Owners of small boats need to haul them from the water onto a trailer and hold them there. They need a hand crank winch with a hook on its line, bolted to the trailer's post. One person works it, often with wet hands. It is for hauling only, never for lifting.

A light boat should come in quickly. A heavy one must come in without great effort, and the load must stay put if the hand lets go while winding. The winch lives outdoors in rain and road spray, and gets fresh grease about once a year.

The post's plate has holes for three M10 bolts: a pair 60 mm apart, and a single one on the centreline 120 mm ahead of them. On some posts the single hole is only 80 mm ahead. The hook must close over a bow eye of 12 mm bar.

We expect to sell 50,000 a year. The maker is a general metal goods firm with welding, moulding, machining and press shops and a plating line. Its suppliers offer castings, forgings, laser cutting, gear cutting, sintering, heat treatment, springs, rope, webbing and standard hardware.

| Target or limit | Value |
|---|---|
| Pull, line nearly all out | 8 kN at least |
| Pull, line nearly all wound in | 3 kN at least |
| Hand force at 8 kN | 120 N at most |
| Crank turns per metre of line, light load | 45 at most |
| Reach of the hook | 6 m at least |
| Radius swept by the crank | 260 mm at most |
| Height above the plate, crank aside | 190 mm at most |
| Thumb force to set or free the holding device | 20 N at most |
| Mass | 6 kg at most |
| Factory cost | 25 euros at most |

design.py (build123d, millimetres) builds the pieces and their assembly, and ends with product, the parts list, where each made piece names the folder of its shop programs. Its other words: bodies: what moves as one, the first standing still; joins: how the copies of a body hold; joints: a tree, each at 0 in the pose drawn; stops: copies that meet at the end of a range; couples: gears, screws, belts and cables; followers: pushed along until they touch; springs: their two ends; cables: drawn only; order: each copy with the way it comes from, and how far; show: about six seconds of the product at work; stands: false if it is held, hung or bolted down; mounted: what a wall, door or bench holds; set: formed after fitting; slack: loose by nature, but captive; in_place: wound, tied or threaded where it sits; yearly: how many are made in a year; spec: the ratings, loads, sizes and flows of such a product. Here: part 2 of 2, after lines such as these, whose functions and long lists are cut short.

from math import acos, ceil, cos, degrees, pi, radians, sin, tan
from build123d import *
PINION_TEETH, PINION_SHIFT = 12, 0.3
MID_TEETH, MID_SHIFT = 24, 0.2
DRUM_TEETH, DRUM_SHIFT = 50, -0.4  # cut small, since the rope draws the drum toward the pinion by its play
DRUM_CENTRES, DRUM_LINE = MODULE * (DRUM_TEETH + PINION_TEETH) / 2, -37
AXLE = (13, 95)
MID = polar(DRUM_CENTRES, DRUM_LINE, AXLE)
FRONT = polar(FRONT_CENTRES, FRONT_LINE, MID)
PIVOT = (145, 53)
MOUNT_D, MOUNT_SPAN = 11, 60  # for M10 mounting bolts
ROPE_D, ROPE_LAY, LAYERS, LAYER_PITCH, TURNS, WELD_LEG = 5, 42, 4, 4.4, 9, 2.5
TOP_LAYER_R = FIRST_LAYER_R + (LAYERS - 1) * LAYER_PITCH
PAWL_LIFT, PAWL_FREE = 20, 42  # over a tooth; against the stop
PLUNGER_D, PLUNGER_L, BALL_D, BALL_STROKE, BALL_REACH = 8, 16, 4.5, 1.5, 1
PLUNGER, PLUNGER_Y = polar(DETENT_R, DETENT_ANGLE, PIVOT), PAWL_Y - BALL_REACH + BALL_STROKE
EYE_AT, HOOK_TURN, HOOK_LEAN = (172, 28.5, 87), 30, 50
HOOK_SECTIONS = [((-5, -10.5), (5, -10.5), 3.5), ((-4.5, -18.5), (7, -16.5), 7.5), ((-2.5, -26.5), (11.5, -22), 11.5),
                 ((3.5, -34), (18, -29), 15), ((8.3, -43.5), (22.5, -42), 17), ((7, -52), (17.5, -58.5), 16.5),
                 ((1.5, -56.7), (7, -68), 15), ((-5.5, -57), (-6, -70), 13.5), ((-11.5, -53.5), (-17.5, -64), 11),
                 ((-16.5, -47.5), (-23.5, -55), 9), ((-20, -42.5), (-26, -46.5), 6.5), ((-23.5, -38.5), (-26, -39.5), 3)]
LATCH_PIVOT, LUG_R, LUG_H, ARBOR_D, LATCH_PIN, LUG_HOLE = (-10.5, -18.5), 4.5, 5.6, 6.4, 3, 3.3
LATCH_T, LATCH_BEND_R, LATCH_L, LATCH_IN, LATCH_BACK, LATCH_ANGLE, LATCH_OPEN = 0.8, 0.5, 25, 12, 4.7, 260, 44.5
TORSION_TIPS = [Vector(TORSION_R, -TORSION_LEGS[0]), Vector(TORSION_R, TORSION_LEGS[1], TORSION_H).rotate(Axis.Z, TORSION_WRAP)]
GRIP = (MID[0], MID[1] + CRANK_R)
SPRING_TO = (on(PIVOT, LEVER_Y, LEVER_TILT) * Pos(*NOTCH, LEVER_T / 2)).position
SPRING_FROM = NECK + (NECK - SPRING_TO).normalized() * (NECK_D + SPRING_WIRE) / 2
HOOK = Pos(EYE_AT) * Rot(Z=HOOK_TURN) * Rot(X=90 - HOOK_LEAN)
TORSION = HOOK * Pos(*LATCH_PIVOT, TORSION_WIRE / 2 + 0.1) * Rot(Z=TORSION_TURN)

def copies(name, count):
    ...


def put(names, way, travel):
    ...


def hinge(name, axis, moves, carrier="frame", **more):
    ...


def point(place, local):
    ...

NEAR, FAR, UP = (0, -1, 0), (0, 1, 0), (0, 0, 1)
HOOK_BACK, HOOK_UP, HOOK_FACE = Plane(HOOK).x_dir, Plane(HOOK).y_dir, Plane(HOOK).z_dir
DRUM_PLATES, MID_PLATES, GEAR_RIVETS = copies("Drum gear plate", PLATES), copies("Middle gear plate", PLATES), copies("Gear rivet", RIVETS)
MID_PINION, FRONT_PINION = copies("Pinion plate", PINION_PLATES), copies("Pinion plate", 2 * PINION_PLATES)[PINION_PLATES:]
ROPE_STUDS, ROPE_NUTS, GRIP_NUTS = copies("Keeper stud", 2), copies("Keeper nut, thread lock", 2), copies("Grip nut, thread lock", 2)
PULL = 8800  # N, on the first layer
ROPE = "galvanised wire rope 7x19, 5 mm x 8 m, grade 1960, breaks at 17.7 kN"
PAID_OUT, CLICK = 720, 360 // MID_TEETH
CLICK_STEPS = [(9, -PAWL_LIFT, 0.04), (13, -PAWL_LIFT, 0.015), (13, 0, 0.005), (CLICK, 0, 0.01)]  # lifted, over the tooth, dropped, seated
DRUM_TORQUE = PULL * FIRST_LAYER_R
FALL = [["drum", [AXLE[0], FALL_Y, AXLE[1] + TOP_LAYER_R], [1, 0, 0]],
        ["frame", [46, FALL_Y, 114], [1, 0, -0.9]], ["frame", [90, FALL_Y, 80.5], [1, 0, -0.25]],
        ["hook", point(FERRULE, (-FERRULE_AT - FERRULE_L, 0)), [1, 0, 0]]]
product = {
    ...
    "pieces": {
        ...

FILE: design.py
        "Wire rope": {"bought": ROPE, "material": "steel", "finish": "zinc steel", "grams": 780},
        # The eye is the end of the same rope
        "Rope eye": {"bought": "swaged eye of the " + ROPE, "material": "steel", "finish": "zinc steel"},
        "Ferrule": {"bought": "ferrule EN 13411-3 for 5 mm rope", "material": "aluminium", "finish": "aluminium"},
    },

    "bodies": {
        "frame": ["Frame-1"],
        "drum": ["Hub-1", "Near flange-1", "Far flange-1", *DRUM_PLATES, *GEAR_RIVETS,
                 "Keeper-1", *ROPE_STUDS, *ROPE_NUTS, "Wire rope-1"],
        "crank": ["Middle shaft-1", *MID_PINION, *MID_PLATES, "Shaft clip-1", "Shaft clip-2", "Crank arm-1", "Crank washer-1",
                  "Locknut-2", "Spindle-1", "Grip washer-1", *GRIP_NUTS],
        "grip": ["Grip-1"],
        "front shaft": ["Front shaft-1", *FRONT_PINION, "Shaft clip-3", "Shaft clip-4"],
        "pawl": ["Pawl shaft-1", "Pawl-1", "Lever-1", "Pawl clip-1"],
        "ball": ["Plunger ball-1"],
        "hook": ["Hook-1", "Latch spring-1", "Rope eye-1", "Ferrule-1"],
        "latch": ["Latch-1", "Latch rivet-1"],
    },
    "joins": [
        *[[copy, "Frame-1", "press"] for copy in ("Middle bush-1", "Front bush-1", *copies("Far bush", 2), *copies("Grooved pin", 2))],
        *[[stud, "Near flange-1", "press"] for stud in ROPE_STUDS],
        ["Near flange-1", "Hub-1", "weld"], ["Far flange-1", "Hub-1", "weld"],  # MIG fillets toward the rope; the near flange on both faces
        ["Guard peg-1", "Frame-1", "weld"],  # inside the wall, before the bush seats are reamed
        ["Pawl shaft-1", "Lever-1", "stake"],
        ["Wire rope-1", "Hub-1", "linked"],
        ["Rope eye-1", "Hook-1", "linked"], ["Ferrule-1", "Rope eye-1", "crimp"],
    ],
    "joints": [
        # It winds in with the pawl down, and pays out once that is lifted; it is drawn on the fast shaft only
        hinge("crank", MID, "crank", after={"pawl": -PAWL_FREE}),
        hinge("drum", AXLE, "drum"),
        hinge("slow shaft", FRONT, "front shaft", holds_by=["Pawl-1", FRONT_PINION[0]]),
        hinge("grip", GRIP, "grip", "crank"),
        hinge("pawl", PIVOT, "pawl", range=[-PAWL_FREE, 0], holds_by=["Plunger ball-1", "Pawl-1"]),
        {"name": "ball", "type": "slide", "on": "frame", "moves": "ball", "at": [PLUNGER[0], PLUNGER_Y, PLUNGER[1]], "axis": list(FAR),
         "range": [0, BALL_STROKE]},
        {"name": "line", "type": "slide", "on": "frame", "moves": "hook", "at": list(EYE_AT), "axis": [1, 0, 0],
         "range": [0, 6900], "slack": True},
        {"name": "latch", "type": "hinge", "on": "hook", "moves": "latch", "at": point(HOOK, LATCH_PIVOT), "axis": list(HOOK_FACE),
         "range": [0, LATCH_OPEN]},
    ],
    "stops": [{"joint": "pawl", "at": 0, "between": ["Pawl-1", FRONT_PINION[0]]}, {"joint": "pawl", "at": -PAWL_FREE, "between": ["Pawl-1", "Grooved pin-2"]},
              *[{"joint": "latch", "at": at, "between": ["Latch-1", "Hook-1"]} for at in (0, LATCH_OPEN)]],
    "couples": [
        {"follows": "drum", "drive": "crank", "ratio": -PINION_TEETH / DRUM_TEETH, "between": ["Drum gear plate-2", MID_PINION[3]]},
        {"follows": "slow shaft", "drive": "crank", "ratio": -MID_TEETH / PINION_TEETH, "between": [FRONT_PINION[1], "Middle gear plate-2"]},
        # At the top layer; the radius falls to that of the hub as the rope runs out
        {"follows": "line", "drive": "drum", "ratio": -radians(TOP_LAYER_R), "cable": True},
    ],
    "followers": [{"joint": "ball", "between": ["Plunger ball-1", "Pawl-1"], "toward": -1}],
    "springs": [{"copy": "Pawl spring-1", "from": ["frame", list(SPRING_FROM)], "to": ["pawl", list(SPRING_TO)]},
                {"copy": "Latch spring-1", "from": ["hook", point(TORSION, TORSION_TIPS[0])],
                 "to": ["latch", point(TORSION, TORSION_TIPS[1])]}],
    "cables": [{"d": ROPE_D, "finish": "zinc steel", "through": FALL}],
    "order": [
        {"put": ["Frame-1"]},
        put("Guard peg-1", NEAR, 80),
        put(["Middle bush-1", "Front bush-1", "Grooved pin-1"], NEAR, 20),
        put(copies("Far bush", 2), FAR, 20),
        # Each stack goes in on a short dummy of the keyed seat, which the shaft pushes out ahead of it
        *[put(plate, UP, 120) for plate in MID_PLATES + MID_PINION],
        put("Middle shaft-1", FAR, 130),
        put(["Shaft clip-1", "Shaft clip-2"], (-1, 0, 0), 30),
        *[{"put": [plate], "path": [[8, 0, -2], [0, 0, 120]]} for plate in FRONT_PINION],
        put("Front shaft-1", FAR, 130),
        put(["Shaft clip-3", "Shaft clip-4"], (1, 0, 0.45), 60),
        put("Grooved pin-2", FAR, 20),
        put("Pawl-1", UP, 60),
        put("Stay-1", UP, 60),
        put("Stay bolt-1", NEAR, 120),
        put("Stay nut-1", FAR, 20),
        {"group": "pawl lever", "steps": [{"put": ["Pawl shaft-1"]}, put("Lever-1", NEAR, 20)]},
        put("@pawl lever", NEAR, 120),
        put("Pawl clip-1", UP, 20),
        put(["Plunger, thread lock-1", "Plunger ball-1"], FAR, 20),
        put("Pawl spring-1", NEAR, 20),
        {"group": "drum", "steps": [
            {"put": ["Hub-1"]}, put("Near flange-1", NEAR, 30), put("Far flange-1", FAR, 50),
            *[put(plate, FAR, 40) for plate in DRUM_PLATES], put(GEAR_RIVETS, NEAR, 20),
            # The rope's tail is laced in before the keeper is tightened, and the rest is wound on in the frame
            put(ROPE_STUDS, FAR, 15), put("Keeper-1", NEAR, 20), put(ROPE_NUTS, NEAR, 20),
            {"put": ["Wire rope-1"], "in_place": "wound"}, put("Sleeve-1", NEAR, 100)]},  # the sleeve goes in greased
        put("@drum", (-cos(radians(DRUM_LINE)), 0, -sin(radians(DRUM_LINE))), 150),
        put("Axle bolt-1", FAR, 120),
        put("Locknut-1", NEAR, 20),
        {"group": "hook", "steps": [
            {"put": ["Hook-1"]}, put("Latch spring-1", HOOK_FACE, 20), put("Latch-1", 0.8 * HOOK_UP - 0.6 * HOOK_BACK, 40),
            put("Latch rivet-1", HOOK_FACE, 20), {"put": ["Rope eye-1"], "in_place": "threaded"}, put("Ferrule-1", (-1, 0, 0), 20)]},
        put("@hook", (1, 0, 0), 60),
        {"group": "crank", "steps": [
            {"put": ["Spindle-1"]}, put("Grip-1", NEAR, 130), put("Grip washer-1", NEAR, 40), put(GRIP_NUTS[1], NEAR, 40),
            put("Crank arm-1", NEAR, 40), put(GRIP_NUTS[0], NEAR, 30)]},
        put("@crank", FAR, 40),
        put("Crank washer-1", FAR, 20),
        put("Locknut-2", FAR, 20),
    ],

    "show": [
        {"move": {"pawl": -PAWL_FREE}, "seconds": 0.5},
        {"move": {"crank": PAID_OUT}, "seconds": 1.5},
        {"move": {"pawl": 0}, "seconds": 0.4},
        {"move": {"latch": LATCH_OPEN}, "seconds": 0.4},
        {"move": {"latch": 0}, "seconds": 0.3},
        *[{"move": {"crank": tooth - turn, "pawl": lift}, "seconds": seconds, "steady": True}
          for tooth in range(PAID_OUT, 0, -CLICK) for turn, lift, seconds in CLICK_STEPS],
    ],
    "spec": {
        "grams": 5420,
        "loads": [{"on": "Hub-1", "newtons": PULL, "way": [1, 0, 0]}, {"joint": "drum", "newton_metres": DRUM_TORQUE / 1000},
                  {"on": "Hook-1", "newtons": PULL, "way": list(-HOOK_UP), "at": point(HOOK, HOOK_SECTIONS[7][0])},
                  {"on": "Grip-1", "newtons": 200, "way": [1, 0, 0]}],
        "work": [{"drive": "crank", "by": "arm", "out": "drum", "travel": 360 * PINION_TEETH / DRUM_TEETH, "newtons": DRUM_TORQUE}],
        "mates": [["Frame-1", f"holes {MOUNT_SPAN}"]],
        "use": "vehicle, outdoor",
    },
    "stands": False,
    "mounted": ["Frame-1"],
}
